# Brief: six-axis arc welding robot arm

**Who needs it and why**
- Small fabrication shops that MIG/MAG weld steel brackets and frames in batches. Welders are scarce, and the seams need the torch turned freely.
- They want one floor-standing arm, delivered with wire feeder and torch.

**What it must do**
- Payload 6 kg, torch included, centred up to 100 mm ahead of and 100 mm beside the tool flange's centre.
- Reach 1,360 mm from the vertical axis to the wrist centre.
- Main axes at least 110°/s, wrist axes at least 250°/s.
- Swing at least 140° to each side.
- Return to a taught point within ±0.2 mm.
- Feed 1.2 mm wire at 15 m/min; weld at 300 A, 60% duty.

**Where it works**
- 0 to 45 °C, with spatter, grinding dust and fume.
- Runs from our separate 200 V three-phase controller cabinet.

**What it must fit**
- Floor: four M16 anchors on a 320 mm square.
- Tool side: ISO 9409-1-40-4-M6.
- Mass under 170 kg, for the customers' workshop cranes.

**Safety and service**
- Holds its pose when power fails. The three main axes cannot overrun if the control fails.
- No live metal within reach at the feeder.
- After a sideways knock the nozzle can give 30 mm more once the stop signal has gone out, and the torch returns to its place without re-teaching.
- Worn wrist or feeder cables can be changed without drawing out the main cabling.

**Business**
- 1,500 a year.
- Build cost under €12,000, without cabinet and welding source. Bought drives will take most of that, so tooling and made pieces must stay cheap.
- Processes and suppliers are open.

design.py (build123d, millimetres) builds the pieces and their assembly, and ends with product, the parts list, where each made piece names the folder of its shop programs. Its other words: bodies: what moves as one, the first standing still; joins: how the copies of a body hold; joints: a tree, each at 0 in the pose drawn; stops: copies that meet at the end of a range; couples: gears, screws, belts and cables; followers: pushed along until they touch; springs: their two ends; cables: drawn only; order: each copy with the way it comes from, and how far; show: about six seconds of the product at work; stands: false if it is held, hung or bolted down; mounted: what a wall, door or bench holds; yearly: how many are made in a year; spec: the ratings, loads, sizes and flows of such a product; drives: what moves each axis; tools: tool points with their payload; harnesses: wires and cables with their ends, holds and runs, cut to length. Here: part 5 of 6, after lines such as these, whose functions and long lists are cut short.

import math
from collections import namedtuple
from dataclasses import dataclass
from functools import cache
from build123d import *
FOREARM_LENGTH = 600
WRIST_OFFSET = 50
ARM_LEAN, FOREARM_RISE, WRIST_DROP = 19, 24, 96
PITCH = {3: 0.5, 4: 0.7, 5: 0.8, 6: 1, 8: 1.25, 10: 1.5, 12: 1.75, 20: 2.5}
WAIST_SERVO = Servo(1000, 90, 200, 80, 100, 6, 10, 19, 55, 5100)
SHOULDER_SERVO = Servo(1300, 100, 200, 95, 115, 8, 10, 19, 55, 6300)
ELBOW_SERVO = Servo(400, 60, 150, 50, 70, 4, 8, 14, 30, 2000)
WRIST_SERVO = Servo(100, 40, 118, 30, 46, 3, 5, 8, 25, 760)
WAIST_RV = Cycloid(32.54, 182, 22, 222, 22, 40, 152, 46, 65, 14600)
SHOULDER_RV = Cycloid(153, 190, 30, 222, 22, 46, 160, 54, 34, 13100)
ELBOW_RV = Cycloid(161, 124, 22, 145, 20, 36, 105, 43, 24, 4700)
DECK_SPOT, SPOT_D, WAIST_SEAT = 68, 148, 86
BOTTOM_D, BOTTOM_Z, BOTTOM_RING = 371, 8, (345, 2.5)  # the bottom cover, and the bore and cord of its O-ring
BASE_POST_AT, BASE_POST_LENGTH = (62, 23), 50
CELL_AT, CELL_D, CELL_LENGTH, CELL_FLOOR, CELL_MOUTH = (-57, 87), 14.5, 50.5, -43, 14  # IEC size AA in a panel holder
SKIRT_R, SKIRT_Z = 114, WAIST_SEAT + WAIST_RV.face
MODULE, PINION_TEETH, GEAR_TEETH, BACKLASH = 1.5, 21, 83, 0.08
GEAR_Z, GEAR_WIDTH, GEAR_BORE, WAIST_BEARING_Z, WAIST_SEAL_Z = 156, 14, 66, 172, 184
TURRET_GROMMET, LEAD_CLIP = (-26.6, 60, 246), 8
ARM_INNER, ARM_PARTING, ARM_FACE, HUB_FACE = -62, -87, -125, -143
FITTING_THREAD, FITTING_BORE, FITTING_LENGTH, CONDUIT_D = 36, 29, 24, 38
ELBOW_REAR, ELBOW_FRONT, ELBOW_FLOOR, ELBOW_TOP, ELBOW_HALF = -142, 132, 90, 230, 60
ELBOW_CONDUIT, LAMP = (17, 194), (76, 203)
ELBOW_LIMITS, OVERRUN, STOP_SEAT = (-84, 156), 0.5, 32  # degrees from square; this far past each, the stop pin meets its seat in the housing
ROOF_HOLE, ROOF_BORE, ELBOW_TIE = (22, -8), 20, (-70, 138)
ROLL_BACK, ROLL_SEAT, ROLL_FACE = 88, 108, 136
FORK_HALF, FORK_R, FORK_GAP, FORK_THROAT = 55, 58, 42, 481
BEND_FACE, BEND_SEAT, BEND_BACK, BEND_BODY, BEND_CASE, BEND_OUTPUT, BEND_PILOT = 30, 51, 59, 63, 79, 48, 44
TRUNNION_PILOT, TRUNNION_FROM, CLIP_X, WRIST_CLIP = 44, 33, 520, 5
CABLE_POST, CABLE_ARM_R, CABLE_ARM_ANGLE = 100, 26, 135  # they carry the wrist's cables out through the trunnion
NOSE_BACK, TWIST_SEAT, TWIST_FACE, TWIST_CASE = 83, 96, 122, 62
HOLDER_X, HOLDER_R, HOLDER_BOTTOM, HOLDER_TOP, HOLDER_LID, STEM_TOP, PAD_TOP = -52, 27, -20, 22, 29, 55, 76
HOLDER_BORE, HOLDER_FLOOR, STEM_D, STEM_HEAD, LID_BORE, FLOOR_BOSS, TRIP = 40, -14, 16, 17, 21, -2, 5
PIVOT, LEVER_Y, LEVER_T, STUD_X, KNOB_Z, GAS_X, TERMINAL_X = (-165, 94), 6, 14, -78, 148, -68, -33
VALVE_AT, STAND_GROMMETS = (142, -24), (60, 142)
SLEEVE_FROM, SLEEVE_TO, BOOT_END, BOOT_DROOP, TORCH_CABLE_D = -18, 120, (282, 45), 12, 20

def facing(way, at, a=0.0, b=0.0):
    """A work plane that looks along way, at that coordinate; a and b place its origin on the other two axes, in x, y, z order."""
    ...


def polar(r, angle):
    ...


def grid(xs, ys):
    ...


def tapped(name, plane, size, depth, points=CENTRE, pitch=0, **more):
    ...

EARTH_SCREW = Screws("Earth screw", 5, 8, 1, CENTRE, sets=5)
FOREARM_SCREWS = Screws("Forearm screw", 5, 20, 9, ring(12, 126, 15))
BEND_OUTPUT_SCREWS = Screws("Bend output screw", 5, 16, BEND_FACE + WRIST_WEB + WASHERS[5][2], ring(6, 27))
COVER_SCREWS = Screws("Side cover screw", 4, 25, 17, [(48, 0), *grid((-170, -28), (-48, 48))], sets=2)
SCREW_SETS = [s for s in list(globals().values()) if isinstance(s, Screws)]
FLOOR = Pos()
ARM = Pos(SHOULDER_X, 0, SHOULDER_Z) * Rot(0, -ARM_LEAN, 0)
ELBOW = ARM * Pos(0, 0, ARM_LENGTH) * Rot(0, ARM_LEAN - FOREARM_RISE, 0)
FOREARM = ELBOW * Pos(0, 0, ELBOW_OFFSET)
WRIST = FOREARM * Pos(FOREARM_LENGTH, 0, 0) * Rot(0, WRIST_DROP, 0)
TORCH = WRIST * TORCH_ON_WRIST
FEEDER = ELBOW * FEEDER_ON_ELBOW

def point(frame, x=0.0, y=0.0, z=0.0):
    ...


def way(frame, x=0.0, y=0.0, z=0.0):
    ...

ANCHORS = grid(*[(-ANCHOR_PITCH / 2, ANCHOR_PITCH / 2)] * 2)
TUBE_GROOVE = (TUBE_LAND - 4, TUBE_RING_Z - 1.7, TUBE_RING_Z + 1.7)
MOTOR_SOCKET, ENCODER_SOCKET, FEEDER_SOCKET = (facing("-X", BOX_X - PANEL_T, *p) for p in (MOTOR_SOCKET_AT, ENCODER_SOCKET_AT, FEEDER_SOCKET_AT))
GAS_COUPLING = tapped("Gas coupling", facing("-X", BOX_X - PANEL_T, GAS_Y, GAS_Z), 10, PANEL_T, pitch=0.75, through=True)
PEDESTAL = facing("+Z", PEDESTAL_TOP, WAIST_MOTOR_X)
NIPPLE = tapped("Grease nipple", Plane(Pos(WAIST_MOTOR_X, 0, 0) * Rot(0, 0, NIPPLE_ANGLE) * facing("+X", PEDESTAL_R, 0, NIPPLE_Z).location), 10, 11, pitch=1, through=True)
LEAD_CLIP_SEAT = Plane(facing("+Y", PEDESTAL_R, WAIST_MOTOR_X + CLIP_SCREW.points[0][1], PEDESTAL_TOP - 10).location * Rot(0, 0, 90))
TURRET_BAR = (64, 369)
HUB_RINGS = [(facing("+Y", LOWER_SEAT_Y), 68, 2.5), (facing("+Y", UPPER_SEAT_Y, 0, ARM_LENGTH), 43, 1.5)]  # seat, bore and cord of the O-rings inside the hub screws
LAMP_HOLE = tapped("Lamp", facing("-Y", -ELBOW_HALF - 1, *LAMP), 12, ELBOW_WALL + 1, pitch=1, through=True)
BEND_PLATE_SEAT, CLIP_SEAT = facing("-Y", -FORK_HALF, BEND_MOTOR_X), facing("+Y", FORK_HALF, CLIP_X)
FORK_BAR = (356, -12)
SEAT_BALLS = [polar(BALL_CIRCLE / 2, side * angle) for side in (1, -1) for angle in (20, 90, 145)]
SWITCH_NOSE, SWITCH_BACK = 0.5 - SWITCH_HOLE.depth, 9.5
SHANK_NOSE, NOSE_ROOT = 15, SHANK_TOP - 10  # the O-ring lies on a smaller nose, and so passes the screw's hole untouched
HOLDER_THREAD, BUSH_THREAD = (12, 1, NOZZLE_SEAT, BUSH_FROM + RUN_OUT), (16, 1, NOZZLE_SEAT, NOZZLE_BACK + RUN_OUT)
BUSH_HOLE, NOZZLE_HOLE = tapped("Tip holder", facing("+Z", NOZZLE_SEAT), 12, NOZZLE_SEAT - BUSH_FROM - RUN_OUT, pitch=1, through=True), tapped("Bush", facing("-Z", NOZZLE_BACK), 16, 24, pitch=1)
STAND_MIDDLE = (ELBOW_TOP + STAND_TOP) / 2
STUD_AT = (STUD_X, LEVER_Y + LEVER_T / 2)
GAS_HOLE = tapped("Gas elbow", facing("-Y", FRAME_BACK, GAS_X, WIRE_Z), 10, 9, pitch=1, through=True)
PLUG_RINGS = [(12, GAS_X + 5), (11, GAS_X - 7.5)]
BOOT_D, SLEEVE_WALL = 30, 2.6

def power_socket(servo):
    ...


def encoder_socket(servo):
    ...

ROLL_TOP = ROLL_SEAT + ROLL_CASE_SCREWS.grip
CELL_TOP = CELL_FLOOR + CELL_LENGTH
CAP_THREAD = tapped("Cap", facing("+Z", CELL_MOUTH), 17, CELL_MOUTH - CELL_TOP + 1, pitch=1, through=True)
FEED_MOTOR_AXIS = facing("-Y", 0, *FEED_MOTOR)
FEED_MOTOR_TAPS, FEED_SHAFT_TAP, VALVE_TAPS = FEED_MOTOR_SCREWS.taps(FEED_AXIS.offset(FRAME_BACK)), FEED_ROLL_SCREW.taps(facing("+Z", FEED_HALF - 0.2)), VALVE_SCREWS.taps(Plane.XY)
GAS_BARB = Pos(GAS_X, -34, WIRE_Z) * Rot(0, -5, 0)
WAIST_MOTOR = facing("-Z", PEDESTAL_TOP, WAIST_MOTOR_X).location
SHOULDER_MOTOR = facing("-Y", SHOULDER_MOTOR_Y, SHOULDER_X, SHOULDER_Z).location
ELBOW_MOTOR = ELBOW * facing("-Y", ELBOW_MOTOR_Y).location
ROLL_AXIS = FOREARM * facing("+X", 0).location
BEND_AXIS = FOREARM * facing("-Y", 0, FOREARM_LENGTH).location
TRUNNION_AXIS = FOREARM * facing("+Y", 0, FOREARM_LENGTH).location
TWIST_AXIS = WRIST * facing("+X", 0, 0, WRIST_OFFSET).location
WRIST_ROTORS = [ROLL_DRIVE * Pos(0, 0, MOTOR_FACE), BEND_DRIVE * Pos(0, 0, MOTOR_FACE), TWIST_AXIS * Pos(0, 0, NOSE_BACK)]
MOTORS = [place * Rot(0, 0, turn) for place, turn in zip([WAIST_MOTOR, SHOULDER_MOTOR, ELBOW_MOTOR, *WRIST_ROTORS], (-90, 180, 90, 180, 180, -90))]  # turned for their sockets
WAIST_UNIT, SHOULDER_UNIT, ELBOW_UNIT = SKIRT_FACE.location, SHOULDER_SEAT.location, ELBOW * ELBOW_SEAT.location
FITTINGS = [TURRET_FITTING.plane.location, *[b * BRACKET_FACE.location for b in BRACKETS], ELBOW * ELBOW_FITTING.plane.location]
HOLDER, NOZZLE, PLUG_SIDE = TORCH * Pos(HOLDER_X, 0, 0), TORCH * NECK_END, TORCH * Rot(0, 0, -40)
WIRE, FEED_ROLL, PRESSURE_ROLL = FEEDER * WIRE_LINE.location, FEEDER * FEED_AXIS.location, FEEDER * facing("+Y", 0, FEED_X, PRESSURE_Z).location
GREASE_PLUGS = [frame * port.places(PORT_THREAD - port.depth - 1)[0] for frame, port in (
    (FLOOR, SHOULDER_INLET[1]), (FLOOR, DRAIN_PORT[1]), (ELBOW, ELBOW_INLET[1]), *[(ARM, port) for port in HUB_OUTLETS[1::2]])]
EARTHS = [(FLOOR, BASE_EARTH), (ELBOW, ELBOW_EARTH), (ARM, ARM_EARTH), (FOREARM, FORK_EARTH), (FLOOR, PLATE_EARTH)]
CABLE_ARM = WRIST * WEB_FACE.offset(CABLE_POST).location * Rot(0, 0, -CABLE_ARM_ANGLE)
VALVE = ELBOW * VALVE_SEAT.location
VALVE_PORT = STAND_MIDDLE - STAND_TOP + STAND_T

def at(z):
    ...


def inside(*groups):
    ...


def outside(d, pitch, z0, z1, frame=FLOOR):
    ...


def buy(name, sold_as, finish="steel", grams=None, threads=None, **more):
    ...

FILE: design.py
buy("Cell holder cap", "sealed screw cap M17x1 of the panel holder, with the plus contact", "black plastic", 4, outside(CAP_THREAD.d, 1, CELL_MOUTH, CELL_TOP))
buy("Backup cell", "primary cell ER14505, size AA, 3.6 V 2.4 Ah", "white plastic", 18)
buy("Standoff", "hexagon spacer M3x6 male-female", "zinc steel", 1, outside(3, 0.5, 0, -3) + inside(tapped("Screw", facing("+Z", 6), 3, 5)))
for name, d, pitch, height, finish in (("Gas", 10, 0.75, 5, "brass"), ("Switch", 8, 1, 4, "nickel"), ("Socket", 12, 1, 10, "zinc steel")):
    buy(f"{name} locknut", f"hexagon locknut M{d}x{pitch}", finish, None, inside(tapped("Thread", facing("+Z", height), d, height, pitch=pitch)))
for name, d, cord in (("Cable tube", TUBE_GROOVE[0], 2.5), ("Drain", 7, 2), ("Bottom", *BOTTOM_RING), ("Neck", SHANK_NOSE - 2.5, 1.5), ("Shoulder hub", *HUB_RINGS[0][1:]), ("Elbow hub", *HUB_RINGS[1][1:]), ("Plug", PLUG_RINGS[0][0] - 2.5, 1.5), ("Plug tip", PLUG_RINGS[1][0] - 2.5, 1.5)):
    buy(f"{name} O-ring", f"ORING {d}x{cord}", "black rubber", material="rubber NBR")
buy("Lifting eye", "lifting eye bolt DIN 580 M12", "brass", 180, outside(12, 1.75, 0, -20), material="steel C45")
buy("Grease nipple", "long grease nipple DIN 71412 M10x1", "blackened steel", 20, outside(10, 1, 0, -8))
buy("Vent plug", "taper screw plug M10x1 with hexagon head", "blackened steel", 12, outside(10, 1, 0, -8))
buy("Grease plug", "taper screw plug DIN 906 M10x1", "blackened steel", 4, outside(10, 1, 0, -8))
buy("Turret grommet", "rubber grommet 24 x 18", "black rubber", material="rubber CR")
buy("Roof grommet", "rubber grommet 20 x 14", "black rubber", material="rubber CR")
buy("Stand grommet", "rubber grommet 22 x 17", "black rubber", material="rubber CR")
buy("Conduit fitting", "conduit gland M36x1.5", "chrome", 110, outside(FITTING_THREAD, 1.5, 0, -10))
buy("Conduit locknut", "gland locknut M36x1.5", "chrome", 28, inside(tapped("Gland", facing("+Z", 6), FITTING_THREAD, 6, pitch=1.5)))
buy("Servo lamp", "panel indicator lamp 24 V 0.5 W amber, M12x1", "black plastic", 14, outside(12, 1, 0, -10))
buy("Servo lamp lens", "panel indicator lamp 24 V 0.5 W amber, M12x1", "#e8b414 plastic", 3)
for name, d, length, stud, grams in (("Motor post", 4, 30, 6, 9), ("Cable post", 4, CABLE_POST, 6, 33), ("Base post", 6, BASE_POST_LENGTH, 10, 34)):
    buy(name, f"hexagon spacer M{d}x{length} male-female", "zinc steel", grams, outside(d, PITCH[d], 0, -stud) + inside(tapped("Screw", facing("+Z", length), d, 10)))
buy("Tie post", "hexagon spacer M5x70", "zinc steel", 28, inside(tapped("Screw", Plane.XY, 5, 10)))
buy("Set screw", "ISO4026 M3x5", "blackened steel")
buy("Cable clip", f"nylon P-clip {WRIST_CLIP} mm", "black plastic", 2, material="PA6")
buy("Motor lead clip", f"rubber-lined steel P-clip {LEAD_CLIP} mm", "zinc steel", 6)
buy("Flange dowel", "ISO2338 6x12")
buy("Hub dowel", "ISO2338 8x18")
buy("Wrist dowel", "ISO2338 4x12")
buy("Bend output washer", "ISO7089 M5", "zinc steel")
buy("Core plug", "cup plug DIN 443 40", "zinc steel", 18)
buy("Shoulder hub washer", "ISO7089 M12", "zinc steel")
buy("Elbow hub washer", "ISO7089 M8", "zinc steel")
buy("Earth washer", "serrated lock washer DIN 6798 A M5", "zinc steel")
buy("Disc washer", "ISO7089 M6", "zinc steel")
buy("Key pin", "ISO2338 4x16")
buy("Seat ball", "bearing ball 6 mm, DIN 5401 G20", "steel", material="bearing steel 100Cr6")
buy("Locating screw", "cone-point set screw ISO 4027 M8x10", "zinc steel", 3, outside(8, PITCH[8], 0, -7))
PLUNGER_SWITCH = "precision plunger switch M8x1x27, 24 V 20 mA, normally closed, opens at 0.3 mm, stroke 5.5 mm"
buy("Collision switch", PLUNGER_SWITCH, "black plastic", 8, outside(8, 1, 5, SWITCH_NOSE))
buy("Switch plunger", PLUNGER_SWITCH)
buy("Contact tip", "MIG contact tip M6 for 1.2 mm wire", "copper", 15, outside(6, 1, 0, -6), material="copper")
NOZZLE_INSULATOR = "MIG nozzle insulator 350 A, glass-bonded mica for 400 C, with brass ferrule"
buy("Nozzle bush", NOZZLE_INSULATOR, "grey plastic", 8, outside(*BUSH_THREAD) + inside(BUSH_HOLE), material="ceramic")
buy("Nozzle ferrule", NOZZLE_INSULATOR, "brass", 7)
buy("Neck jacket", "silicone insulating sleeve 13.5x2, for 250 C, stretched over the neck", "black rubber", 13, material="silicone")
CABLE_END, CABLE_PLUG = (f"torch cable {part} with rubber boot, 350 A, with two switch cores and their plug" for part in ("end", "plug"))
buy("Torch boot", CABLE_END, "#16172b rubber", 210, material="rubber CR")
buy("Switch plug", CABLE_END, "#a3141c plastic", 9, material="PA6")
buy("Cable tie", "nylon cable tie 3.6 mm", "white plastic", 1, material="PA6")
buy("Boot tie", "nylon cable tie 3.6 mm", "black plastic", 1, material="PA6")
buy("Torch cable plug", CABLE_PLUG, "brass", 90)
buy("Torch cable boot", CABLE_PLUG, "#16172b rubber", 340, material="rubber CR")
buy("Gas valve", "gas solenoid valve 2/2, 24 V 4 W", "brass", 130, inside(VALVE_TAPS))
buy("Gas elbow", "hose elbow M10x1 for 6 mm hose", "brass", 60, outside(10, 1, 0, -5, GAS_HOLE.plane.location))
buy("Wire conduit socket", "wire conduit socket M12x1 with insulating liner", "blackened steel", 25, outside(12, 1, 0, -14))
buy("Feed motor", "printed-armature DC gear motor 24 V 65 W with encoder", "aluminium", 2300, inside(FEED_MOTOR_TAPS))
buy("Feed motor shaft", "printed-armature DC gear motor 24 V 65 W with encoder", "steel", 45, inside(FEED_SHAFT_TAP))
buy("Feed roll washer", "large washer ISO 7093 M6", "zinc steel", 3)
buy("Pivot screw", "shoulder screw ISO 7379 8x14 M6", "blackened steel", 13, outside(6, 1, 0, -10))
buy("Pressure stud", "ROD M6x100", "zinc steel")
buy("Terminal screw", "ISO4026 M8x30", "zinc steel")
buy("Terminal nut", "ISO4032 M8", "zinc steel")
buy("Welding cable clip", "rubber-lined steel P-clip 16 mm", "zinc steel", 14)
buy("Terminal washer", "ISO7089 M8", "zinc steel")
buy("Plug screw", "ISO4026 M6x12", "zinc steel")
buy("Terminal boot", "insulating terminal boot for M8 stud and 70 mm2 cable", "black rubber", 16, material="rubber CR")

# ================================================================ bodies
COUNTS = {"Anchor bolt": len(ANCHORS), "Anchor washer": len(ANCHORS), "Cable tie": 2, "Standoff": 4, "Guard plate": 2, "Conduit bracket": 2, "Conduit locknut": 2, "Motor post": 3, "Side cover": 2, "Shaft bearing inner": 2, "Shaft bearing outer": 2, "Stand grommet": 2, "Disc washer": 4,
          "Earth washer": EARTH_SCREW.sets, "Shoulder hub washer": 8, "Elbow hub washer": 8, "Bend output washer": len(BEND_OUTPUT_SCREWS.points), "Hub dowel": 2, "Core plug": 2, "Key pin": 2, "Seat ball": len(SEAT_BALLS)}
COUNTS.update({screws.name: len(screws.all) for screws in SCREW_SETS})


def copies(names):
    """The copies of the pieces named; a name with a number is that copy alone."""
    if not isinstance(names, str):
        return list(names)
    return [copy for name in names.split(", ") for copy in ([name] if name[0] == "@" or name[-1].isdigit() else [f"{name}-{k + 1}" for k in range(COUNTS.get(name, 1))])]


def servo_case(axis, k=1):
    return f"{axis} motor-{k}, {axis} brake-{k}, {axis} encoder-{k}"


BODIES = {
    "base": "Base",
    "turret": f"Turret, Waist reducer case, Waist oil seal, Waist O-ring, Waist case screw, Gear bearing outer, Pinion bearing outer, Tube seal, {servo_case('Waist')}, Waist motor O-ring, Waist motor screw, Lifting eye, "
              f"Grease nipple, Vent plug, Grease plug-1, Turret grommet, Motor lead clip, Clip screw-2, Stop buffer-2, Stop buffer-3, Conduit fitting-1, Shoulder reducer case, Shoulder oil seal, Shoulder O-ring, "
              f"Shoulder case screw, {servo_case('Shoulder')}, Shoulder motor O-ring, Shoulder motor screw, Shoulder motor cover, Shoulder cover screw",
    "waist gear": "Waist reducer input, Waist gear, Waist gear screw, Gear bearing inner",
    "waist rotor": "Waist rotor, Waist pinion, Pinion screw, Pinion bearing inner",
    "shoulder rotor": "Shoulder rotor, Shoulder reducer input, Shoulder input screw",
    "upper arm": "Upper arm, Shoulder reducer carrier, Elbow reducer carrier, Shoulder hub screw, Elbow hub screw, Shoulder hub washer, Elbow hub washer, Hub dowel, Core plug, Grease plug-4, Grease plug-5, "
                 "Guard plate, Guard screw, Conduit bracket, Bracket screw, Conduit fitting-2, "
                 "Conduit fitting-3, Conduit locknut, Cable cover, Cable cover screw, Elbow buffer, Shoulder hub O-ring, Elbow hub O-ring, Earth washer-3, Earth screw-3",
    "elbow": f"Elbow housing, Elbow reducer case, Elbow oil seal, Elbow O-ring, Elbow case screw, {servo_case('Elbow')}, Elbow motor O-ring, Elbow motor screw, Elbow motor cover, Elbow cover screw, "
             f"Grease plug-3, Conduit fitting-4, Belt cover, Belt cover screw, Rear cover, Rear cover screw, Servo lamp, Servo lamp lens, Roof grommet, Earth washer-2, Earth screw-2, Tie post, Tie post screw, Roll reducer case, Roll case screw, Motor post, Roll motor plate, "
             f"Post screw, {servo_case('Wrist', 1)}, Roll motor screw, Roll belt, Feeder stand, Stand screw, Gas valve, Valve screw, Stand grommet, Feeder wedge, Feeder insulator, Insulator screw, "
             "Feeder plate, Feeder plate screw, Inlet bracket, Inlet bracket screw, Wire conduit socket, Feeder frame, Frame screw, Feed motor, Feed motor screw, Pivot screw, Pressure stud, "
             "Pressure spring, Pressure knob, Inlet guide, Inlet bush, Power block, Power bush, Terminal washer, Terminal screw, Terminal nut, Welding cable clip, Welding clip screw, "
             "Terminal boot, Roll guard, Roll guard screw, Wire guard, Wire guard screw, Plug screw, Plug O-ring, Plug tip O-ring, Socket locknut, Gas elbow, Torch cable plug, Torch cable boot, Cable sleeve",
    "elbow rotor": "Elbow rotor, Elbow reducer input, Elbow input screw",
    "roll input": "Roll wave generator, Roll pulley, Set screw-3",
    "roll rotor": "Wrist rotor-1, Motor pulley-1, Pulley flange-1, Set screw-1",
    "forearm": f"Forearm fork, Forearm tube, Roll reducer output, Roll flange, Roll flange screw, Guide tube, Guide tube screw, Forearm screw, Fork screw, {servo_case('Wrist', 2)}, Bend motor plate, Bend motor screw, "
               "Bend plate screw, Bend reducer case, Bearing cap, Bend case screw, Shaft bearing outer, Bend belt, Trunnion, Trunnion screw, Wrist bearing inner, Cable clip, Clip screw-1, "
               "Earth washer-4, Earth screw-4, Side cover, Side cover screw",
    "bend input": "Pulley shaft, Bend wave generator, Shaft bearing inner, Generator screw-1",
    "bend rotor": "Wrist rotor-2, Motor pulley-2, Pulley flange-2, Set screw-2",
    "wrist": f"Wrist body, Bend reducer output, Bend output screw, Bend output washer, Wrist dowel, Wrist bearing outer, Tail cover, Tail cover screw, Wrist nose, Nose screw, {servo_case('Wrist', 3)}, Twist motor screw, "
             "Twist reducer case, Twist case screw, Flange seal, Cable post, Cable arm, Cable arm screw",
    "twist rotor": "Wrist rotor-3, Twist wave generator, Generator screw-2",
    "flange": "Tool flange, Twist reducer output, Tool flange screw, Flange dowel, Insulating disc, Disc washer, Disc screw, Flange clamp, Pinch screw, Torch arm, Torch arm screw, Key pin, Locating screw-1, Holder stem, Stem screw",
    "torch": "Holder body, Holder floor, Holder floor screw, Holder spring, Holder lid, Seat ball, Holder lid screw, Holder boot, Collision switch, Switch locknut, Torch clamp, Torch clamp screw, Torch body, Torch sleeve, Neck cover, Torch neck, "
             "Locating screw-2, Locating screw-3, Neck shank, Neck O-ring, Neck jacket, Tip holder, Contact tip, Nozzle bush, Nozzle ferrule, Gas nozzle, Torch boot, Switch plug, Cable tie, Boot tie",
    "switch plunger": "Switch plunger",
    "feed roll": "Feed motor shaft, Feed roll, Feed roll hub, Feed roll washer, Feed roll screw",
    "pressure lever": "Pressure lever, Roll pin, Pressure roll inner",
    "pressure roll": "Pressure roll outer",
}
JOINS = [[*copies(pair), how] for how, pairs in {
    # lip seals, cup plugs and dowels are drawn at their nominal size, without the oversize they are sold with
    "press": [*[f"{axis} oil seal, {axis} reducer case" for axis in ("Waist", "Shoulder", "Elbow")], "Tube seal, Turret", "Servo lamp lens, Servo lamp", "Flange seal, Wrist nose",
              "Gear bearing outer, Turret", "Gear bearing inner, Waist reducer input", "Pinion bearing inner, Waist pinion", "Wrist bearing inner, Trunnion", "Wrist bearing outer, Wrist body",
              "Flange dowel, Tool flange", "Wrist dowel, Wrist body", "Holder boot, Holder lid", *[f"Seat ball-{k + 1}, Holder lid" for k in range(len(SEAT_BALLS))],
              *[pair for k in (1, 2) for pair in (f"Key pin-{k}, Flange clamp", f"Hub dowel-{k}, Upper arm", f"Core plug-{k}, Upper arm", f"Pulley flange-{k}, Motor pulley-{k}")],
              "Roll pin, Pressure lever", "Pressure roll inner, Roll pin", "Inlet guide, Inlet bush", "Cable sleeve, Torch cable boot", "Terminal boot, Terminal screw"],
    # retaining compound on the bearings; epoxy on the insulators
    "glue": [*[f"Shaft bearing outer-{k}, Bearing cap" for k in (1, 2)], "Pinion bearing outer, Turret", "Torch sleeve, Torch body",
             "Neck cover, Torch body", "Power bush, Feeder frame", "Inlet bush, Feeder frame", "Power block, Power bush", "Feed roll hub, Feed roll"],
    "clamp": ["Flange clamp, Insulating disc", "Torch clamp, Torch sleeve"],
    "tie": [*[f"Cable tie-{k}, Torch sleeve" for k in (1, 2)], "Boot tie, Torch boot"],
    "crimp": ["Torch boot, Torch body"],  # the cable's copper is crimped on by a ferrule inside the boot
    "solder": ["Tip holder, Torch neck", "Neck shank, Torch neck"],  # silver solder, by torch
    "weld": ["Feeder wedge, Feeder stand", "Board tray, Connector plate"],
}.items() for pair in pairs]


# ================================================================ joints
def hinge(name, on, moves, frame, limits=None, **more):
    return {"name": name, "type": "hinge", "on": on, "moves": moves, "at": point(frame), "axis": way(frame, z=1), **({"range": limits} if limits else {}), **more}


ELBOW_POSE = FOREARM_RISE - ARM_LEAN

JOINTS = [
    hinge("waist", "base", "turret", at(SKIRT_Z), [-160, 160]),
    hinge("shoulder", "turret", "upper arm", SHOULDER_UNIT, [-150 - ARM_LEAN, 90 - ARM_LEAN]),
    # the controller narrows the elbow's range by the shoulder's angle: with the upper arm as drawn, the feeder meets the waist motor at 136 and the torch the turret at -69
    hinge("elbow", "upper arm", "elbow", ELBOW_UNIT, [angle - ELBOW_POSE for angle in ELBOW_LIMITS]),
    # these three are the bare wrist's ranges; the torch and its cable need the narrower limits given at WIRE_WAY
    hinge("roll", "elbow", "forearm", ROLL_AXIS * at(ROLL_TOP), [-180, 180]),
    hinge("bend", "forearm", "wrist", BEND_AXIS, [-155 + WRIST_DROP, 105 + WRIST_DROP]),
    hinge("twist", "wrist", "flange", TWIST_AXIS * at(TWIST_FACE), [-200, 200]),
    hinge("waist gear", "turret", "waist gear", at(GEAR_Z)),
    hinge("waist rotor", "turret", "waist rotor", PEDESTAL.location),
    hinge("shoulder rotor", "turret", "shoulder rotor", SHOULDER_MOTOR),
    hinge("elbow rotor", "elbow", "elbow rotor", ELBOW_MOTOR),
    hinge("roll input", "elbow", "roll input", ROLL_AXIS * at(ROLL_BACK)),
    hinge("roll rotor", "elbow", "roll rotor", WRIST_ROTORS[0]),
    hinge("bend input", "forearm", "bend input", BEND_AXIS * at(BEND_BACK)),
    hinge("bend rotor", "forearm", "bend rotor", WRIST_ROTORS[1]),
    hinge("twist rotor", "wrist", "twist rotor", WRIST_ROTORS[2]),
    hinge("wire feed", "elbow", "feed roll", FEED_ROLL),
    hinge("pressure lever", "elbow", "pressure lever", FEEDER * facing("-Y", STUD_AT[1], *PIVOT).location, [0, 3]),
    hinge("pressure roll", "pressure lever", "pressure roll", PRESSURE_ROLL),
    {"name": "collision", "type": "slide", "on": "flange", "moves": "torch", "at": point(HOLDER, z=HOLDER_TOP), "axis": way(HOLDER, z=1), "range": [0, TRIP]},
    {"name": "switch plunger", "type": "slide", "on": "torch", "moves": "switch plunger", "at": point(HOLDER, z=FLOOR_BOSS), "axis": way(HOLDER, z=-1), "range": [0, TRIP]},
]
COUPLES = [
    {"follows": "waist gear", "drive": "waist", "ratio": WAIST_RV.ratio, "between": copies("Waist reducer input, Waist reducer carrier"), "unit": True},
    {"follows": "waist rotor", "drive": "waist gear", "ratio": -GEAR_TEETH / PINION_TEETH, "between": copies("Waist pinion, Waist gear")},
    {"follows": "shoulder rotor", "drive": "shoulder", "ratio": SHOULDER_RV.ratio, "between": copies("Shoulder reducer input, Shoulder reducer carrier"), "unit": True},
    {"follows": "elbow rotor", "drive": "elbow", "ratio": -ELBOW_RV.ratio, "between": copies("Elbow reducer input, Elbow reducer carrier"), "unit": True},
    {"follows": "roll input", "drive": "roll", "ratio": -50, "between": copies("Roll wave generator, Roll reducer output"), "unit": True},
    {"follows": "roll rotor", "drive": "roll input", "between": copies("Motor pulley-1, Roll pulley"), "belt": "Roll belt-1"},
    {"follows": "bend input", "drive": "bend", "ratio": -100, "between": copies("Bend wave generator, Bend reducer output"), "unit": True},
    {"follows": "bend rotor", "drive": "bend input", "between": copies("Motor pulley-2, Pulley shaft"), "belt": "Bend belt-1"},
    {"follows": "twist rotor", "drive": "twist", "ratio": -50, "between": copies("Twist wave generator, Twist reducer output"), "unit": True},
    {"follows": "pressure roll", "drive": "wire feed", "between": copies("Pressure roll outer, Feed roll"), "friction": True},  # through the welding wire between them
]
# joint, motor, rated and peak N m after the gearing, degrees a second
DRIVES = [{"joint": joint, "by": [f"{axis} motor-{k}", f"{axis} rotor-{k}"], "rated": rated, "peak": peak, "speed": speed, "brake": True} for joint, axis, k, rated, peak, speed in (
    ("waist", "Waist", 1, 330, 980, 140), ("shoulder", "Shoulder", 1, 540, 1600, 130), ("elbow", "Elbow", 1, 165, 410, 150),
    ("roll", "Wrist", 1, 24, 70, 300), ("bend", "Wrist", 2, 23, 54, 300), ("twist", "Wrist", 3, 11, 23, 540))]
DRIVES.append({"joint": "wire feed", "by": copies("Feed motor, Feed motor shaft"), "rated": 3, "peak": 6, "speed": 1000})


# ================================================================ order of assembly
def put(names, frame=None, side="+Z", travel=60):
    if frame is None:
        return {"put": copies(names)}
    return {"put": copies(names), "from": way(frame, *facing(side, 0).z_dir), "travel": travel}


def group(name, *steps_aside):
    return {"group": name, "steps": list(steps_aside)}


def led_in(names, frame, *moves):
    return {"put": copies(names), "path": [point(Rot(*frame.orientation), *move) for move in moves]}


def sealed_reducer(axis, frame):
    return put(f"{axis} reducer case, {axis} reducer carrier, {axis} reducer input"), put(f"{axis} oil seal", frame), put(f"{axis} O-ring", frame, "-Z")


def sealed_motor(axis, frame):
    return put(f"{servo_case(axis)}, {axis} rotor"), put(f"{axis} motor O-ring", frame)


ORDER = [
    put("Base"), put("Stop buffer-1, Drain O-ring", FLOOR),
    group("waist reducer", *sealed_reducer("Waist", WAIST_UNIT), put("Waist gear", FLOOR), put("Waist gear screw", FLOOR)),
    group("turret", put("Turret"), put("Tube seal", FLOOR, "-Z", 80), put("Gear bearing inner, Gear bearing outer", FLOOR, "-Z", 80), put("@waist reducer", FLOOR, "-Z", 80), put("Waist case screw", FLOOR, "-Z")),
    put("@turret", FLOOR, "+Z", 120), put("Waist carrier screw", FLOOR, "-Z"),
    group("cable tube", put("Cable tube"), put("Cable tube O-ring", FLOOR, "+Z", 120)), put("@cable tube", FLOOR, "-Z", 200), put("Cable tube screw, Earth washer-1", FLOOR, "-Z"), put("Earth screw-1, Base post", FLOOR, "-Z", 90),
    group("pinion", put("Waist pinion"), put("Pinion bearing inner, Pinion bearing outer", WAIST_MOTOR)),
    group("waist motor", *sealed_motor("Waist", WAIST_MOTOR), put("@pinion", WAIST_MOTOR), put("Pinion screw", WAIST_MOTOR, "+Z", 110)),
    put("@waist motor", FLOOR, "+Z", 360), put("Waist motor screw", FLOOR, "+Z", 220),
    group("shoulder reducer", *sealed_reducer("Shoulder", SHOULDER_UNIT)), put("@shoulder reducer", SHOULDER_UNIT, "+Z", 140), put("Shoulder case screw", SHOULDER_UNIT),
    put("Grease nipple, Vent plug", NIPPLE.plane.location),
    group("shoulder motor", *sealed_motor("Shoulder", SHOULDER_MOTOR)), put("@shoulder motor", FLOOR, "+Y", 220), put("Shoulder motor screw", FLOOR, "+Y", 220), put("Shoulder input screw", FLOOR, "-Y", 80),
    put("Lifting eye", FLOOR), put("Stop buffer-2, Stop buffer-3, Conduit fitting-1", FLOOR, "-Y", 110), put("Turret grommet", FLOOR, "-X", 18), put("Motor lead clip", FLOOR, "+Y"), put("Clip screw-2", FLOOR, "+Y"),
    group("upper arm", put("Upper arm"), put("Shoulder hub O-ring, Elbow hub O-ring, Hub dowel, Core plug", FLOOR, "+Y"), put("Earth washer-3", FLOOR, "-Y"), put("Earth screw-3", FLOOR, "-Y")),
    put("@upper arm", FLOOR, "-Y", 120), put("Shoulder hub washer", FLOOR, "-Y"), put("Shoulder hub screw", FLOOR, "-Y"), put("Elbow buffer", FLOOR, "+Y"),

    group("elbow reducer", *sealed_reducer("Elbow", ELBOW_UNIT)), group("elbow motor", *sealed_motor("Elbow", ELBOW_MOTOR)),
    group("roll reducer", put("Roll reducer case, Roll reducer output, Roll wave generator"), put("Roll pulley", ROLL_AXIS, "-Z"), put("Set screw-3", ROLL_AXIS, "+X"), put("Motor post", ROLL_AXIS, "-Z")),
    *[group(f"pulley {k}", put(f"Motor pulley-{k}"), put(f"Pulley flange-{k}", axis)) for k, axis in ((1, ROLL_AXIS), (2, BEND_AXIS))],
    group("roll motor", put("Roll motor plate"), put(f"{servo_case('Wrist', 1)}, Wrist rotor-1", ROLL_AXIS, "-Z"), put("Roll motor screw", ROLL_AXIS, "-Z", 130), put("@pulley 1", ROLL_AXIS), put("Set screw-1", ROLL_AXIS, "+X")),
    group("elbow", put("Elbow housing"), put("@elbow reducer", FLOOR, "-Y", 80), put("Elbow case screw", FLOOR, "-Y"), put("@elbow motor", FLOOR, "+Y", 130),
          put("Elbow motor screw", FLOOR, "+Y", 170), put("Elbow input screw", FLOOR, "-Y", 80),
          put("@roll reducer", ROLL_AXIS, "+Z", 90), put("Roll case screw", ROLL_AXIS), put("@roll motor", ROLL_AXIS, "-Z", 240),
          {"put": ["Roll belt-1"], "in_place": "wound"},  # both belts are endless, and are hooked over their pulleys while the motor is still slack
          put("Post screw", ROLL_AXIS, "-Z", 40), put("Roll flange", ROLL_AXIS), put("Roll flange screw", ROLL_AXIS), put("Guide tube", ROLL_AXIS, "+Z", 100), put("Guide tube screw", ROLL_AXIS),
          put("Servo lamp, Servo lamp lens", FLOOR, "-Y"), put("Conduit fitting-4", FLOOR, "-Y"), put("Roof grommet, Earth washer-2", ELBOW), put("Earth screw-2", ELBOW),
          led_in("Tie post", ELBOW, (0, -10, 0), (-100, 0, 0)), put("Tie post screw", FLOOR, "+Y")),
    put("@elbow", FLOOR, "+Y", 120), put("Elbow hub washer", FLOOR, "-Y"), put("Elbow hub screw", FLOOR, "-Y", 80), put("Guard plate", FLOOR, "-Y"), put("Guard screw", FLOOR, "-Y"),
    *[step for k in (1, 2) for step in (group(f"bracket {k}", put(f"Conduit bracket-{k}"), put(f"Conduit locknut-{k}", FITTINGS[k], "+Y"), put(f"Conduit fitting-{k + 1}", FITTINGS[k])), put(f"@bracket {k}", FLOOR, "-Y"))],
    put("Bracket screw", FLOOR, "-Y", 90),
    *[put(f"Grease plug-{k}", place, "+Z", 30) for k, place in enumerate(GREASE_PLUGS, 1)],

    group("bend motor", put("Bend motor plate"), put(f"{servo_case('Wrist', 2)}, Wrist rotor-2", BEND_AXIS, "-Z"), put("Bend motor screw", BEND_AXIS, "-Z", 130), put("@pulley 2", BEND_AXIS), put("Set screw-2", BEND_AXIS, "+X")),
    group("bend input", put("Bearing cap"), *[put(f"Shaft bearing inner-{k}, Shaft bearing outer-{k}", BEND_AXIS, "-Z") for k in (2, 1)], put("Pulley shaft", BEND_AXIS),
          put("Bend reducer case, Bend reducer output, Bend wave generator", BEND_AXIS, "-Z"), put("Generator screw-1", BEND_AXIS, "-Z")),
    group("wrist body", put("Wrist body"), put("Wrist dowel", BEND_AXIS)),
    group("trunnion", put("Trunnion"), put("Wrist bearing inner, Wrist bearing outer", TRUNNION_AXIS, "-Z")),
    group("nose", put("Wrist nose"), put(f"{servo_case('Wrist', 3)}, Wrist rotor-3", TWIST_AXIS, "-Z"), put("Twist motor screw", TWIST_AXIS, "-Z", 130),
          put("Twist reducer case, Twist reducer output, Twist wave generator", TWIST_AXIS), put("Twist case screw, Generator screw-2", TWIST_AXIS), put("Flange seal", TWIST_AXIS)),
    group("forearm", put("Forearm fork"), put("Forearm tube", ROLL_AXIS, "-Z"), put("Fork screw", ROLL_AXIS, "-Z", 180), put("@wrist body", ROLL_AXIS, "+Z", 130), put("@bend input", BEND_AXIS),
          put("Bend case screw", BEND_AXIS), put("Bend output washer", TRUNNION_AXIS, "+Z", 110), put("Bend output screw", TRUNNION_AXIS, "+Z", 110), put("@trunnion", TRUNNION_AXIS), put("Trunnion screw", TRUNNION_AXIS),
          put("@bend motor", BEND_AXIS, "+Z", 150), put("Bend plate screw", BEND_AXIS), {"put": ["Bend belt-1"], "in_place": "wound"},
          put("Cable clip, Earth washer-4", TRUNNION_AXIS), put("Clip screw-1, Earth screw-4", TRUNNION_AXIS)),
    put("@forearm", ROLL_AXIS), *[led_in(screw, ROLL_AXIS, (0, 0, 30), (*p, 0)) for screw, p in zip(FOREARM_SCREWS.all, FOREARM_SCREWS.points)],

    group("connector plate", put("Connector plate"), put("Board tray", FLOOR, "+X"), put("Standoff", FLOOR), put("Encoder board", FLOOR, "+Z", 100), put("Board screw", FLOOR),
          put("Motor socket, Round socket, Feeder socket, Gas coupling, Cell holder", FLOOR, "-X"), put("Motor socket screw, Round socket screw", FLOOR, "-X"), put("Gas locknut, Earth washer-5", FLOOR, "+X"), put("Earth screw-5", FLOOR, "+X")),
    put("Plate gasket", FLOOR, "-X"), put("@connector plate", FLOOR, "-X", 100), put("Connector plate screw, Backup cell", FLOOR, "-X", 70), put("Cell holder cap", FLOOR, "-X"),
    put("Bottom O-ring", FLOOR, "-Z"), put("Bottom cover", FLOOR, "-Z"), put("Bottom cover screw", FLOOR, "-Z"),
    put("@nose", TWIST_AXIS, "+Z", 140), put("Nose screw", TWIST_AXIS), put("Tool flange", TWIST_AXIS), put("Tool flange screw", TWIST_AXIS), put("Flange dowel", TWIST_AXIS),
    put("Cable post", TRUNNION_AXIS, "+Z", 110), put("Cable arm", TRUNNION_AXIS), put("Cable arm screw", TRUNNION_AXIS),

    group("stand", put("Feeder stand"), put("Feeder wedge", ELBOW), put("Stand grommet", FLOOR, "+Y"), put("Gas valve", ELBOW, "+X"), put("Valve screw", ELBOW)),
    put("@stand", ELBOW), put("Stand screw", ELBOW), put("Feeder insulator", FEEDER), put("Insulator screw", FEEDER),
    group("lever", put("Pressure lever"), put("Roll pin", FLOOR, "-Y"), put("Pressure roll inner, Pressure roll outer", FLOOR, "-Y")),
    group("feeder", put("Feeder frame"), put("Inlet bush", WIRE, "-Z"), put("Inlet guide", WIRE, "-Z"), put("Power bush", WIRE), put("Power block", WIRE, "+Z", 80), put("Gas elbow", FLOOR, "-Y"), put("Feeder plate", FEEDER, "-Z"), put("Frame screw", FEEDER, "-Z"),
          put("Inlet bracket", FEEDER), put("Inlet bracket screw", FEEDER), put("Wire conduit socket", WIRE, "-Z"), put("Socket locknut", WIRE), put("Wire guard", FEEDER), put("Wire guard screw", FEEDER)),
    put("@feeder", FEEDER), put("Feeder plate screw", FEEDER, "+Z", 30), put("Feed motor, Feed motor shaft", FLOOR, "-Y", 80), put("Feed motor screw", FLOOR, "+Y"),
    group("feed roll", put("Feed roll"), put("Feed roll hub", FLOOR, "+Y")), put("@feed roll", FLOOR, "+Y"), put("Feed roll washer", FLOOR, "+Y"), put("Feed roll screw", FLOOR, "+Y"), put("@lever", FLOOR, "+Y"), put("Pivot screw", FLOOR, "+Y"),
    put("Pressure stud", FEEDER), put("Pressure spring", FEEDER, "+Z", 90), put("Pressure knob", FEEDER), led_in("Roll guard", FEEDER, (0, 15, 0), (0, 0, 100)), put("Roll guard screw", FLOOR, "+Y"),

    put("Insulating disc", TWIST_AXIS), put("Disc washer", TWIST_AXIS), put("Disc screw", TWIST_AXIS), put("Flange clamp", TWIST_AXIS), put("Locating screw-1", FLOOR, "+Y"), put("Pinch screw", FLOOR, "-Y"),
    put("Key pin", WRIST), put("Torch arm", WRIST), put("Torch arm screw", WRIST),
    group("lid", put("Holder lid"), put("Seat ball", TORCH, "-Z")),
    group("holder", put("Holder body"), put("Holder floor", TORCH, "-Z"), put("Holder floor screw", TORCH, "-Z"), put("Collision switch, Switch plunger", TORCH, "-Z"), put("Switch locknut", TORCH, "-Z"),
          put("Holder spring", TORCH), put("Holder stem", TORCH), put("@lid", TORCH), put("Holder lid screw", TORCH), put("Holder boot", TORCH)),
    put("@holder", TORCH, "-Z"), put("Stem screw", TORCH, "+Z", 40),
    group("neck", put("Torch neck"), put("Tip holder", NOZZLE), put("Neck shank", TORCH), {"put": ["Neck jacket-1"], "along": "Torch neck-1"}, put("Neck O-ring", TORCH)),
    group("torch", put("Torch body"), put("Torch sleeve", TORCH, "+Z", 130), put("Neck cover", TORCH, "-Z"), put("@neck", TORCH, "-Z"), put("Locating screw-3", FLOOR, "-Y"), put("Contact tip", NOZZLE),
          put("Nozzle bush, Nozzle ferrule", NOZZLE, "+Z", 100), put("Gas nozzle", NOZZLE, "+Z", 90), put("Torch boot, Switch plug", TORCH), {"put": copies("Cable tie, Boot tie"), "in_place": "wound"}),
    put("@torch", TORCH, "+X"), put("Torch clamp", TORCH, "+X"), put("Torch clamp screw, Locating screw-2", TORCH, "+X"),
    group("cable plug", put("Torch cable plug, Torch cable boot"), put("Cable sleeve", WIRE, "-Z", 210), put("Plug O-ring", WIRE, "-Z"), put("Plug tip O-ring", WIRE, "-Z")), put("@cable plug", WIRE, "+Z", 70),
    put("Plug screw", FEEDER), put("Terminal screw, Welding cable clip", FLOOR, "+Y"), put("Terminal washer, Welding clip screw", FLOOR, "+Y"), put("Terminal nut", FLOOR, "+Y"), put("Terminal boot", FLOOR, "+Y"),

    put("Shoulder motor cover", FLOOR, "+Y", 120), put("Shoulder cover screw", FLOOR, "+Y"), put("Cable cover", FLOOR, "-Y", 90), put("Cable cover screw", FLOOR, "-Y"),
    put("Elbow motor cover", FLOOR, "+Y", 110), put("Elbow cover screw", FLOOR, "+Y"), put("Rear cover", ELBOW, "-X"), put("Rear cover screw", ELBOW, "-X"), put("Belt cover", FLOOR, "+Y"), put("Belt cover screw", FLOOR, "+Y"),
    put("Side cover-1", FLOOR, "-Y"), put(COVER_SCREWS.set(0), FLOOR, "-Y"), put("Side cover-2", FLOOR, "+Y"), put(COVER_SCREWS.set(1), FLOOR, "+Y"), put("Tail cover", WRIST, "-X"), put("Tail cover screw", WRIST, "-X"),
    *[put(copy, FLOOR, "+Z", 160) for copy in copies("Anchor washer, Anchor bolt")],
]


# ================================================================ wiring
# Supplies, all from the controller's cabinet, which also holds the drivers, the contactor and the stop button that cuts them:
#   200 V three-phase from one servo amplifier an axis, through the Motor socket: 6 and 8 A on its 40 A pins 1 to 6, then 2.6 and three times 1 A; three times that at peak
#   24 V from one brake output an axis: the same socket; 0.8, 0.8, 0.4 and three times 0.3 A. Its pins 37 to 41 earth the fork, the base, the elbow, the upper arm and the connector plate.
#   5 V, 0.5 A: Round socket, Encoder board, and a screened cable to each encoder, whose serial pair goes back the same way; the screens are earthed through the board's screws
#   24 V: Feeder socket, for the feed motor's driver (3.5 A) and encoder input, the valve and lamp outputs, and the collision switch's input
# The welding source's own cable comes from overhead with the wire conduit, through the Welding cable clip to the Terminal screw; the torch cable carries that current, the gas, the wire and the switch's two cores.
SERVOS = [(WAIST_SERVO, "Waist", 1, "M17 6", "AWG16", 6, 0.8), (SHOULDER_SERVO, "Shoulder", 1, "Mega-Fit 2x3", "AWG14", 8, 0.8), (ELBOW_SERVO, "Elbow", 1, "Mini-Fit 2x3", "AWG20", 2.6, 0.4),
          *[(WRIST_SERVO, "Wrist", k, "Micro-Fit 2x3", "AWG24", 1, 0.3) for k in (1, 2, 3)]]
EARTH_WIRE = ("PE", "AWG18 PTFE green-yellow", 0)
FEED_POWER = [("FEED+", "AWG20 PTFE red", 3.5), ("FEED-", "AWG20 PTFE black", 3.5)]
FEED_CORES = [("FEED 5V", "orange", 0.05), ("FEED 0V", "blue", 0.05), ("FEED A", "white", 0.01), ("FEED B", "yellow", 0.01), ("FG", "grey", 0)]
VALVE_PAIR, LAMP_PAIR, TRIP_PAIR = ([(f"{net}+", "AWG24 PTFE brown", amps), (f"{net}-", "AWG24 PTFE blue", amps)] for net, amps in (("VALVE", 0.17), ("LAMP", 0.02), ("TRIP", 0.01)))
BOARD_NETS = ["VIN", "GND", "VIN", "GND", *(f"{line}{n}" for n in range(1, 7) for line in ("PS", "PSN")), "FG"]


def end(copy, by, frame, place, out, **more):
    return {"on": copy, "by": by, "at": point(frame, *place), "out": way(frame, *out), **more}


def hold(kind, copy, frame, place, along, **more):
    return {**({kind: copy} if kind else {}), "at": point(frame, *place), "along": way(frame, *along), **more}


def breakout(frame, place, along):
    return hold(None, None, frame, place, along)


def led(frame, *places):
    return [point(frame, *p) for p in places]


def contacts(columns, rows, pitch):
    return grid(*[[pitch * (k - (count - 1) / 2) for k in range(count)] for count in (columns, rows)])


def socket_back(copy, seat, places, **more):  # the contacts are crimped on the bench and pushed in
    return end(copy, "solder", seat.location, (0, 0, -10), (0, 0, -1), pins={str(k): point(seat.location, *p, -10) for k, p in enumerate(places, 1)}, **more)


def earth_end(k, out, **more):
    frame, seat = EARTHS[k - 1]
    return end(f"Earth screw-{k}", "ring M5", frame * seat.location, (0, 0, 0), out, **more)


def motor_ends(n, power=None, encoder=None, **more):
    """The plugs on motor n and its encoder; power and encoder are the ways their wires leave, if at an angle."""
    motor, (servo, axis, k, plug, *_) = MOTORS[n - 1], SERVOS[n - 1]
    sockets = (("m", "motor", plug, power_socket, power), ("e", "encoder", "M12 8" if servo is WAIST_SERVO else "JST GH 7", encoder_socket, encoder))
    return {f"{letter}{n}": end(f"{axis} {part}-{k}", by, motor, socket(servo), (1, 0, 0), row=way(motor, y=1), **({"exit": way(motor, *angle)} if angle else {}), **more) for letter, part, by, socket, angle in sockets}


def inline(name, harnesses, copy, by, frame, place, onward, row=(0, 0, 1)):
    """The two halves of a plug pair between harnesses; onward is the way to the second."""
    return [{name: end(copy, by, frame, place, [side * v for v in onward], row=way(frame, *row), mates=f"{other}.{name}")} for side, other in zip((-1, 1), harnesses[::-1])]


def motor_cores(n):
    *_, gauge, amps, brake = SERVOS[n - 1]
    brake_gauge = {1: "AWG20", 2: "AWG16"}.get(n, "AWG24")  # what the large plugs' contacts grip
    return [*[(f"{phase}{n}", f"{gauge} PTFE {colour}", amps) for phase, colour in zip("UVW", ("red", "white", "black"))], ("PE", f"{gauge} PTFE green-yellow", 0) if n < 3 else EARTH_WIRE,
            (f"BK+{n}", f"{brake_gauge} PTFE yellow", brake), (f"BK-{n}", f"{brake_gauge} PTFE blue", brake)]


def encoder_cores(n):
    """Three pairs, and the screen's drain wire."""
    return [("+5V", "red", 0.08), ("GND", "black", 0.08), ("VBAT", "orange", 0), ("GND", "brown", 0), (f"PS{n}", "blue", 0.01), (f"PSN{n}", "violet", 0.01), ("FG", "grey", 0)]


def wires(cores, start, pin, to, to_pin=1):
    return [[net, f"{start}.{pin + k}", f"{to}.{to_pin + k}", wire, amps] for k, (net, wire, amps) in enumerate(cores)]


def screened(cores, start, pin, to, to_pin=1, mm2=0.08, d=3):
    return {"kind": f"{len(cores) - 1}x{mm2} twisted screened robot cable with drain wire", "d": d, "from": start, "to": to,
            "cores": [[net, str(pin + k), str(to_pin + k), colour, amps] for k, (net, colour, amps) in enumerate(cores)]}


def hose(start, to):
    return {"kind": "black PU hose 6x4", "d": 6, "from": start, "to": to}


FOREARM_POWER = inline("forearm power", ("Arm", "Forearm"), "Elbow housing-1", "Micro-Fit 2x7", ELBOW, (-62, -46, 172), (-1, 0, 0))
FOREARM_SIGNAL = inline("forearm signal", ("Arm", "Forearm"), "Elbow housing-1", "DF11 2x7", ELBOW, (-62, -46, 148), (-1, 0, 0))
WRIST_POWER = inline("wrist power", ("Forearm", "Wrist"), "Forearm fork-1", "Micro-Fit 2x3", FOREARM, (480, FORK_HALF + 3.8, 11), (1, 0, 0))
WRIST_SIGNAL = inline("wrist signal", ("Forearm", "Wrist"), "Forearm fork-1", "DF11 2x4", FOREARM, (480, FORK_HALF + 3, -3), (1, 0, 0))
FEEDER_PLUG = inline("feeder plug", ("Arm", "Feeder"), "Elbow housing-1", "Nano-Fit 2x5", ELBOW, (0, 24, ELBOW_TOP + 3.6), (1, 0, 0), (0, 1, 0))
CONDUIT = "grey conduit 26"

# The main harness is made up on the connector plate on the bench, and is drawn in from there. A loop under the deck lets the plate and its board come out again with everything plugged.
ON_PLATE = {"after": "Earth screw-5"}
ARM_HARNESS = {
    "name": "Arm", "after": "@connector plate",
    "ends": {"motors": socket_back("Motor socket-1", MOTOR_SOCKET, grid((-32, 32), (-9, 0, 9)) + contacts(9, 4, 5.5), **ON_PLATE),
             "feeder": socket_back("Feeder socket-1", FEEDER_SOCKET, contacts(4, 4, 3.2), **ON_PLATE), "gas in": end("Gas coupling-1", "fitting", GAS_COUPLING.plane.location, (0, 0, -10), (0, 0, -1), **ON_PLATE),
             **{f"b{n}": {"board": "Encoder board-1", "ref": f"J{n}", "keyed": "numbered sleeves", **ON_PLATE} for n in range(1, 7)},
             "base earth": earth_end(1, (1, 1, 0)), "elbow earth": earth_end(2, (1, 0, 0)), "arm earth": earth_end(3, (0, -1, 0)), "plate earth": earth_end(5, (1, 0, 0), **ON_PLATE),
             **motor_ends(1, (0, 0, 1), (0, 0, 1), fitted_in_place=True), **motor_ends(2, None, (0, 0, 1)), **motor_ends(3, None, (0, 0, 1)), **motor_ends(4),
             "lamp": end("Servo lamp-1", "spade 2.8", ELBOW * LAMP_HOLE.plane.location, (0, 0, -10), (0, 0, -1)),
             "valve": end("Gas valve-1", "spade 2.8", VALVE, (-17, 0, -7), (-1, 0, 0), row=way(VALVE, y=1)), "valve in": end("Gas valve-1", "fitting", VALVE, (-26, 0, VALVE_PORT), (-1, 0, 0)),
             **FOREARM_POWER[0], **FOREARM_SIGNAL[0], **FEEDER_PLUG[0]},
    "holds": {"box": breakout(FLOOR, (-112, 0, 35), (1, 0.2, -0.2)), "post": hold("tie", "Base post-1", FLOOR, (BASE_POST_AT[0], BASE_POST_AT[1] - 16, DECK_SPOT - BASE_POST_LENGTH + 6), (-1, 0, 0)),
              "turret": hold("tie", "Turret-1", FLOOR, (TURRET_BAR[0] - 11, 24, TURRET_BAR[1] - 12), (0, 1, 0)),
              "pedestal": hold("by", "Motor lead clip-1", LEAD_CLIP_SEAT.location, (0, 0, LEAD_CLIP / 2 + 1.6), (-1, 0, 0)), "shoulder": breakout(FLOOR, (60, 62, 318), (0, 0, -1)),
              **{f"gland {k}": hold("by", f"Conduit fitting-{k}", place, (0, 0, FITTING_LENGTH - 8), (0, 0, 1)) for k, place in enumerate(FITTINGS, 1)},
              "hood": breakout(ARM, (4, ARM_FACE - 18, 245), (0, 0, 1)),
              "elbow": breakout(ELBOW, (ELBOW_CONDUIT[0], -42, ELBOW_CONDUIT[1]), (0, 1, 0)), "neck": breakout(ELBOW, (0, 0, 100), (0, 0, -1)), "stand": breakout(ELBOW, (32, -6, 246), (1, 0, 1))},
    "runs": [["motors", 142, "box"], ["feeder", 157, "box"], *[[f"b{n}", length, "box"] for n, length in enumerate((80, 70, 65, 65, 70, 80), 1)],
             ["box", 170, [-185, -5, 66], [-226, 2, 86], "plate earth"], ["stand", 60, "elbow earth"], ["hood", 65, "arm earth"],
             {"via": ["box", 440, [-66, 40, 24], [-25, 112, 21], [50, 122, 21], [112, 80, 21], [118, 24, 22], "post"], "cover": "braid"}, ["post", 135, [25, -12, 32], [-15, -32, 54], "base earth"],
             ["post", 411, [14, 2, 40], [0, 0, 100], [0, 0, 200], [6, -4, 275], [32, -6, 338], "turret"],  # loose and greased, so that each wire takes the waist's turn by itself, over 320 mm
             ["gas in", 760, [-150, 10, 52], [-100, -50, 24], [-40, -100, 14], [14, -70, 14], [0, -18, 50], [0, -16, 200], [12, -18, 280], [36, -16, 340], "turret"],
             ["turret", 63, "shoulder"],
             {"via": ["shoulder", 230, [50, 62, 265], [-24, 60, 246], [-72, 65, 252], "pedestal"], "cover": "sleeve"}, {"via": ["pedestal", 110, "m1"], "cover": "sleeve"}, ["pedestal", 195, [-104, 66, 380], "e1"],
             ["shoulder", 150, [78, 45, 296], [80, 30, 330], "m2"], ["shoulder", 230, [90, 62, 296], [100, 72, 335], [102, 100, 372], "e2"],
             {"via": ["shoulder", 200, [84, 36, 245], [92, -10, 230], "gland 1"], "cover": "braid"},
             {"via": ["gland 1", 430, [56, -140, 219], [12, -158, 257], [4, -164, 325], [24, -168, 396], [70, -166, 469], "gland 2"], "cover": CONDUIT}, {"via": ["gland 2", 82, "hood", 218, "gland 3"], "cover": "ties"},
             {"via": ["gland 3", 480, [-14, -205, 865], [-50, -232, 915], [-85, -235, 980], [-105, -205, 1050], [-100, -150, 1091], "gland 4"], "cover": CONDUIT}, ["gland 4", 35, "elbow"],
             ["elbow", 115, *led(ELBOW, (6, -14, 165)), "neck"], ["neck", 62, "m3"], ["neck", 165, *led(ELBOW, (18, 14, 58), (14, 42, 40)), "e3"],
             ["elbow", 50, "m4"], ["elbow", 85, *led(ELBOW, (-22, -24, 200)), "e4"], ["elbow", 85, *led(ELBOW, (50, -20, 200)), "lamp"],
             ["elbow", 90, *led(ELBOW, (-12, -26, 186)), "forearm power"], ["elbow", 110, *led(ELBOW, (-4, -22, 172)), "forearm signal"],
             ["elbow", 80, *led(ELBOW, (16, -12, 212)), "stand"], ["stand", 98, "valve"], ["stand", 90, "valve in"], ["stand", 125, *led(ELBOW, (-5, -20, 250), (-32, 2, 244)), "feeder plug"]],
    "wires": [*[wire for n in (1, 2) for wire in wires(motor_cores(n)[:3], "motors", 3 * n - 2, f"m{n}") + wires(motor_cores(n)[3:], "motors", 3 * n + 4, f"m{n}", 4)],
              *wires(motor_cores(3), "motors", 13, "m3"), *wires(motor_cores(4), "motors", 19, "m4"), *wires([*motor_cores(5), *motor_cores(6), EARTH_WIRE], "motors", 25, "forearm power"),
              *[["PE", f"motors.{pin}", f"{name} earth.1", "AWG14 PTFE green-yellow"] for pin, name in enumerate(("base", "elbow", "arm", "plate"), 38)],
              *wires(FEED_POWER + TRIP_PAIR, "feeder", 1, "feeder plug"), *wires(VALVE_PAIR, "feeder", 10, "valve"), *wires(LAMP_PAIR, "feeder", 12, "lamp")],
    "cables": [*[screened(encoder_cores(n), f"b{n}", 1, f"e{n}") for n in range(1, 5)], screened(encoder_cores(5), "b5", 1, "forearm signal"), screened(encoder_cores(6), "b6", 1, "forearm signal", 8),
               screened(FEED_CORES, "feeder", 5, "feeder plug", 5, 0.14), hose("gas in", "valve in")],
}
FOREARM_HARNESS = {
    "name": "Forearm", "after": "Connector plate screw-1",
    "ends": {**FOREARM_POWER[1], **FOREARM_SIGNAL[1], **motor_ends(5), "fork earth": earth_end(4, (-1, 0, 0)), **WRIST_POWER[0], **WRIST_SIGNAL[0]},
    "holds": {"rear": breakout(ELBOW, (-100, -42, 154), (-1, 0.4, 0)), "post": hold("tie", "Tie post-1", ELBOW, (ELBOW_TIE[0], 0, ELBOW_TIE[1] + 8.5), (1, 0, 0)),
              "fork": hold("tie", "Forearm fork-1", FOREARM, (FORK_BAR[0], 12, FORK_BAR[1] + 9.5), (0, 1, 0)), "cheek": breakout(FOREARM, (424, 71, 12), (1, 0, -0.1))},
    "runs": [["forearm power", 38, "rear"], ["forearm signal", 36, "rear"], {"via": ["rear", 88, *led(ELBOW, (-116, -20, 150)), "post"], "cover": "braid"},
             {"via": ["post", 460, *led(FOREARM, (60, 0, 0), (160, 0, 0), (290, -12, 0), (335, -18, -2)), "fork"], "cover": "braid"}, ["fork", 90, *led(FOREARM, (368, 26, -8), (376, -8, -6)), "m5"], ["fork", 60, "e5"],
             {"via": ["fork", 108, *led(FOREARM, (368, 36, 10), (392, 60, 16)), "cheek"], "cover": "braid"}, ["cheek", 55, "wrist power"], ["cheek", 59, "wrist signal"], ["cheek", 100, *led(FOREARM, (460, 66, -20)), "fork earth"]],
    "wires": [*wires(motor_cores(5), "forearm power", 1, "m5"), *wires(motor_cores(6), "forearm power", 7, "wrist power"), *wires([EARTH_WIRE], "forearm power", 13, "fork earth")],
    "cables": [screened(encoder_cores(5), "forearm signal", 1, "e5"), screened(encoder_cores(6), "forearm signal", 8, "wrist signal")],
}
# The wrist harness is plugged and tied on the twist motor on the bench, and goes in with it. As far as the cable arm it turns with the wrist, untwisted;
# from there a flat coil under the side cover winds up and lets out like a clock spring.
WRIST_COIL = [(FOREARM_LENGTH + x, y, z) for r, angle, y in ((40, 270, 65), (37, 0, 67), (40, 90, 67), (42, 180, 68), (33, 270, 72), (28, 340, 73)) for x, z in [polar(r, angle)]]
ON_BENCH = "Twist motor screw-1"
WRIST_HARNESS = {
    "name": "Wrist", "after": "@nose",
    "ends": {**WRIST_POWER[1], **WRIST_SIGNAL[1], **motor_ends(6, (0, 0, -1), (0, 0, 1), after=ON_BENCH)},
    "holds": {"clip": hold("by", "Cable clip-1", FOREARM * CLIP_SEAT.location, (0, 0, WRIST_CLIP / 2 + 1.6), (1, 0, 0)),
              "arm": hold("tie", "Cable arm-1", CABLE_ARM, (CABLE_ARM_R, 0, -3), (0, -1, 0), after="Cable arm screw-1"),
              "post": hold("tie", "Cable post-1", WRIST, (5.2, 50, 4.4), (0, -1, 0), after="Cable post-1"),
              "motor": hold("tie", "Wrist motor-3", WRIST, (24, -6, WRIST_OFFSET - WRIST_SERVO.square / 2 - 2.5), (1, 0, 0), after=ON_BENCH)},
    "runs": [["wrist power", 36, "clip"], ["wrist signal", 38, "clip"], {"via": ["clip", 390, *led(FOREARM, *WRIST_COIL), "arm"], "cover": "braid"},
             {"via": ["arm", 80, *led(WRIST, (-22, 73, -2), (-8, 70, -8)), "post"], "cover": "braid"}, {"via": ["post", 90, *led(WRIST, (4, 14, 6), (2, -4, 18)), "motor"], "cover": "braid"},
             ["motor", 33, "m6"], ["motor", 95, *led(WRIST, (40, 6, 18), (20, 14, 22)), "e6"]],
    "wires": [*wires([("PE", "AWG20 PTFE green-yellow", 0) if core is EARTH_WIRE else core for core in motor_cores(6)], "wrist power", 1, "m6"),
              *wires([(net, f"AWG28 PTFE {colour}", amps) for net, colour, amps in encoder_cores(6)[:4]], "wrist signal", 1, "e6")],
    "cables": [screened(encoder_cores(6)[4:], "wrist signal", 5, "e6", 5, d=2)],
}
FEEDER_HARNESS = {
    "name": "Feeder", "after": "@stand",
    "ends": {**FEEDER_PLUG[1], "valve out": end("Gas valve-1", "fitting", VALVE, (0, 22, VALVE_PORT), (0, 1, 0)), "gas elbow": end("Gas elbow-1", "fitting", FEEDER * GAS_BARB, (0, 0, 26), (0, 0, 1)),
             "feed motor": end("Feed motor-1", "lead", FEEDER * FEED_MOTOR_AXIS.location, (*polar(24, -45), 70), (1, -1, 0)),
             "trip": end("Torch cable boot-1", "spade 2.8", WIRE, (0, BOOT_D / 2, SLEEVE_FROM + 16), (0, 1, -1), row=way(WIRE, x=1))},
    "holds": {"riser": breakout(FEEDER, (-44, 84, -10), (0.2, -0.2, 1)), "loop": breakout(FEEDER, (-26, 42, 120), (0, -0.5, 1)), "bight": breakout(FEEDER, (-142, -46, 212), (-0.6, -0.2, -1))},
    "runs": [{"via": ["feeder plug", 225, *led(ELBOW, (48, 32, 246), (STAND_GROMMETS[0], 60, STAND_MIDDLE)), *led(FEEDER, (-80, 96, -70)), "riser"], "cover": "sleeve"},
             ["valve out", 220, *led(ELBOW, (STAND_GROMMETS[1], 60, STAND_MIDDLE)), *led(FEEDER, (-38, 96, -90)), "riser"], {"via": ["riser", 145, "loop"], "cover": "sleeve"},
             {"via": ["loop", 110, *led(FEEDER, (-32, 16, 132), (-36, 0, 100)), "trip"], "cover": "orange sleeve"}, {"via": ["loop", 200, *led(FEEDER, (-46, -10, 185), (-93, -34, 222)), "bight"], "cover": "white ties"},
             {"via": ["bight", 195, *led(FEEDER, (-150, -75, 170), (-120, -90, 125), (-104, -84, 100)), "feed motor"], "cover": "sleeve"},
             ["bight", 165, *led(FEEDER, (-135, -40, 185), (-100, -34, 170), (-76, -34, 130)), "gas elbow"]],
    "wires": wires(TRIP_PAIR, "feeder plug", 3, "trip"),
    "cables": [{"kind": "2x0.5 black cable", "d": 4.5, "from": "feeder plug", "to": "feed motor", "cores": [[net, str(pin), str(pin), wire.split()[-1], amps] for pin, (net, wire, amps) in enumerate(FEED_POWER, 1)]},
               screened(FEED_CORES, "feeder plug", 5, "feed motor", 3, 0.14), hose("valve out", "gas elbow")],
}
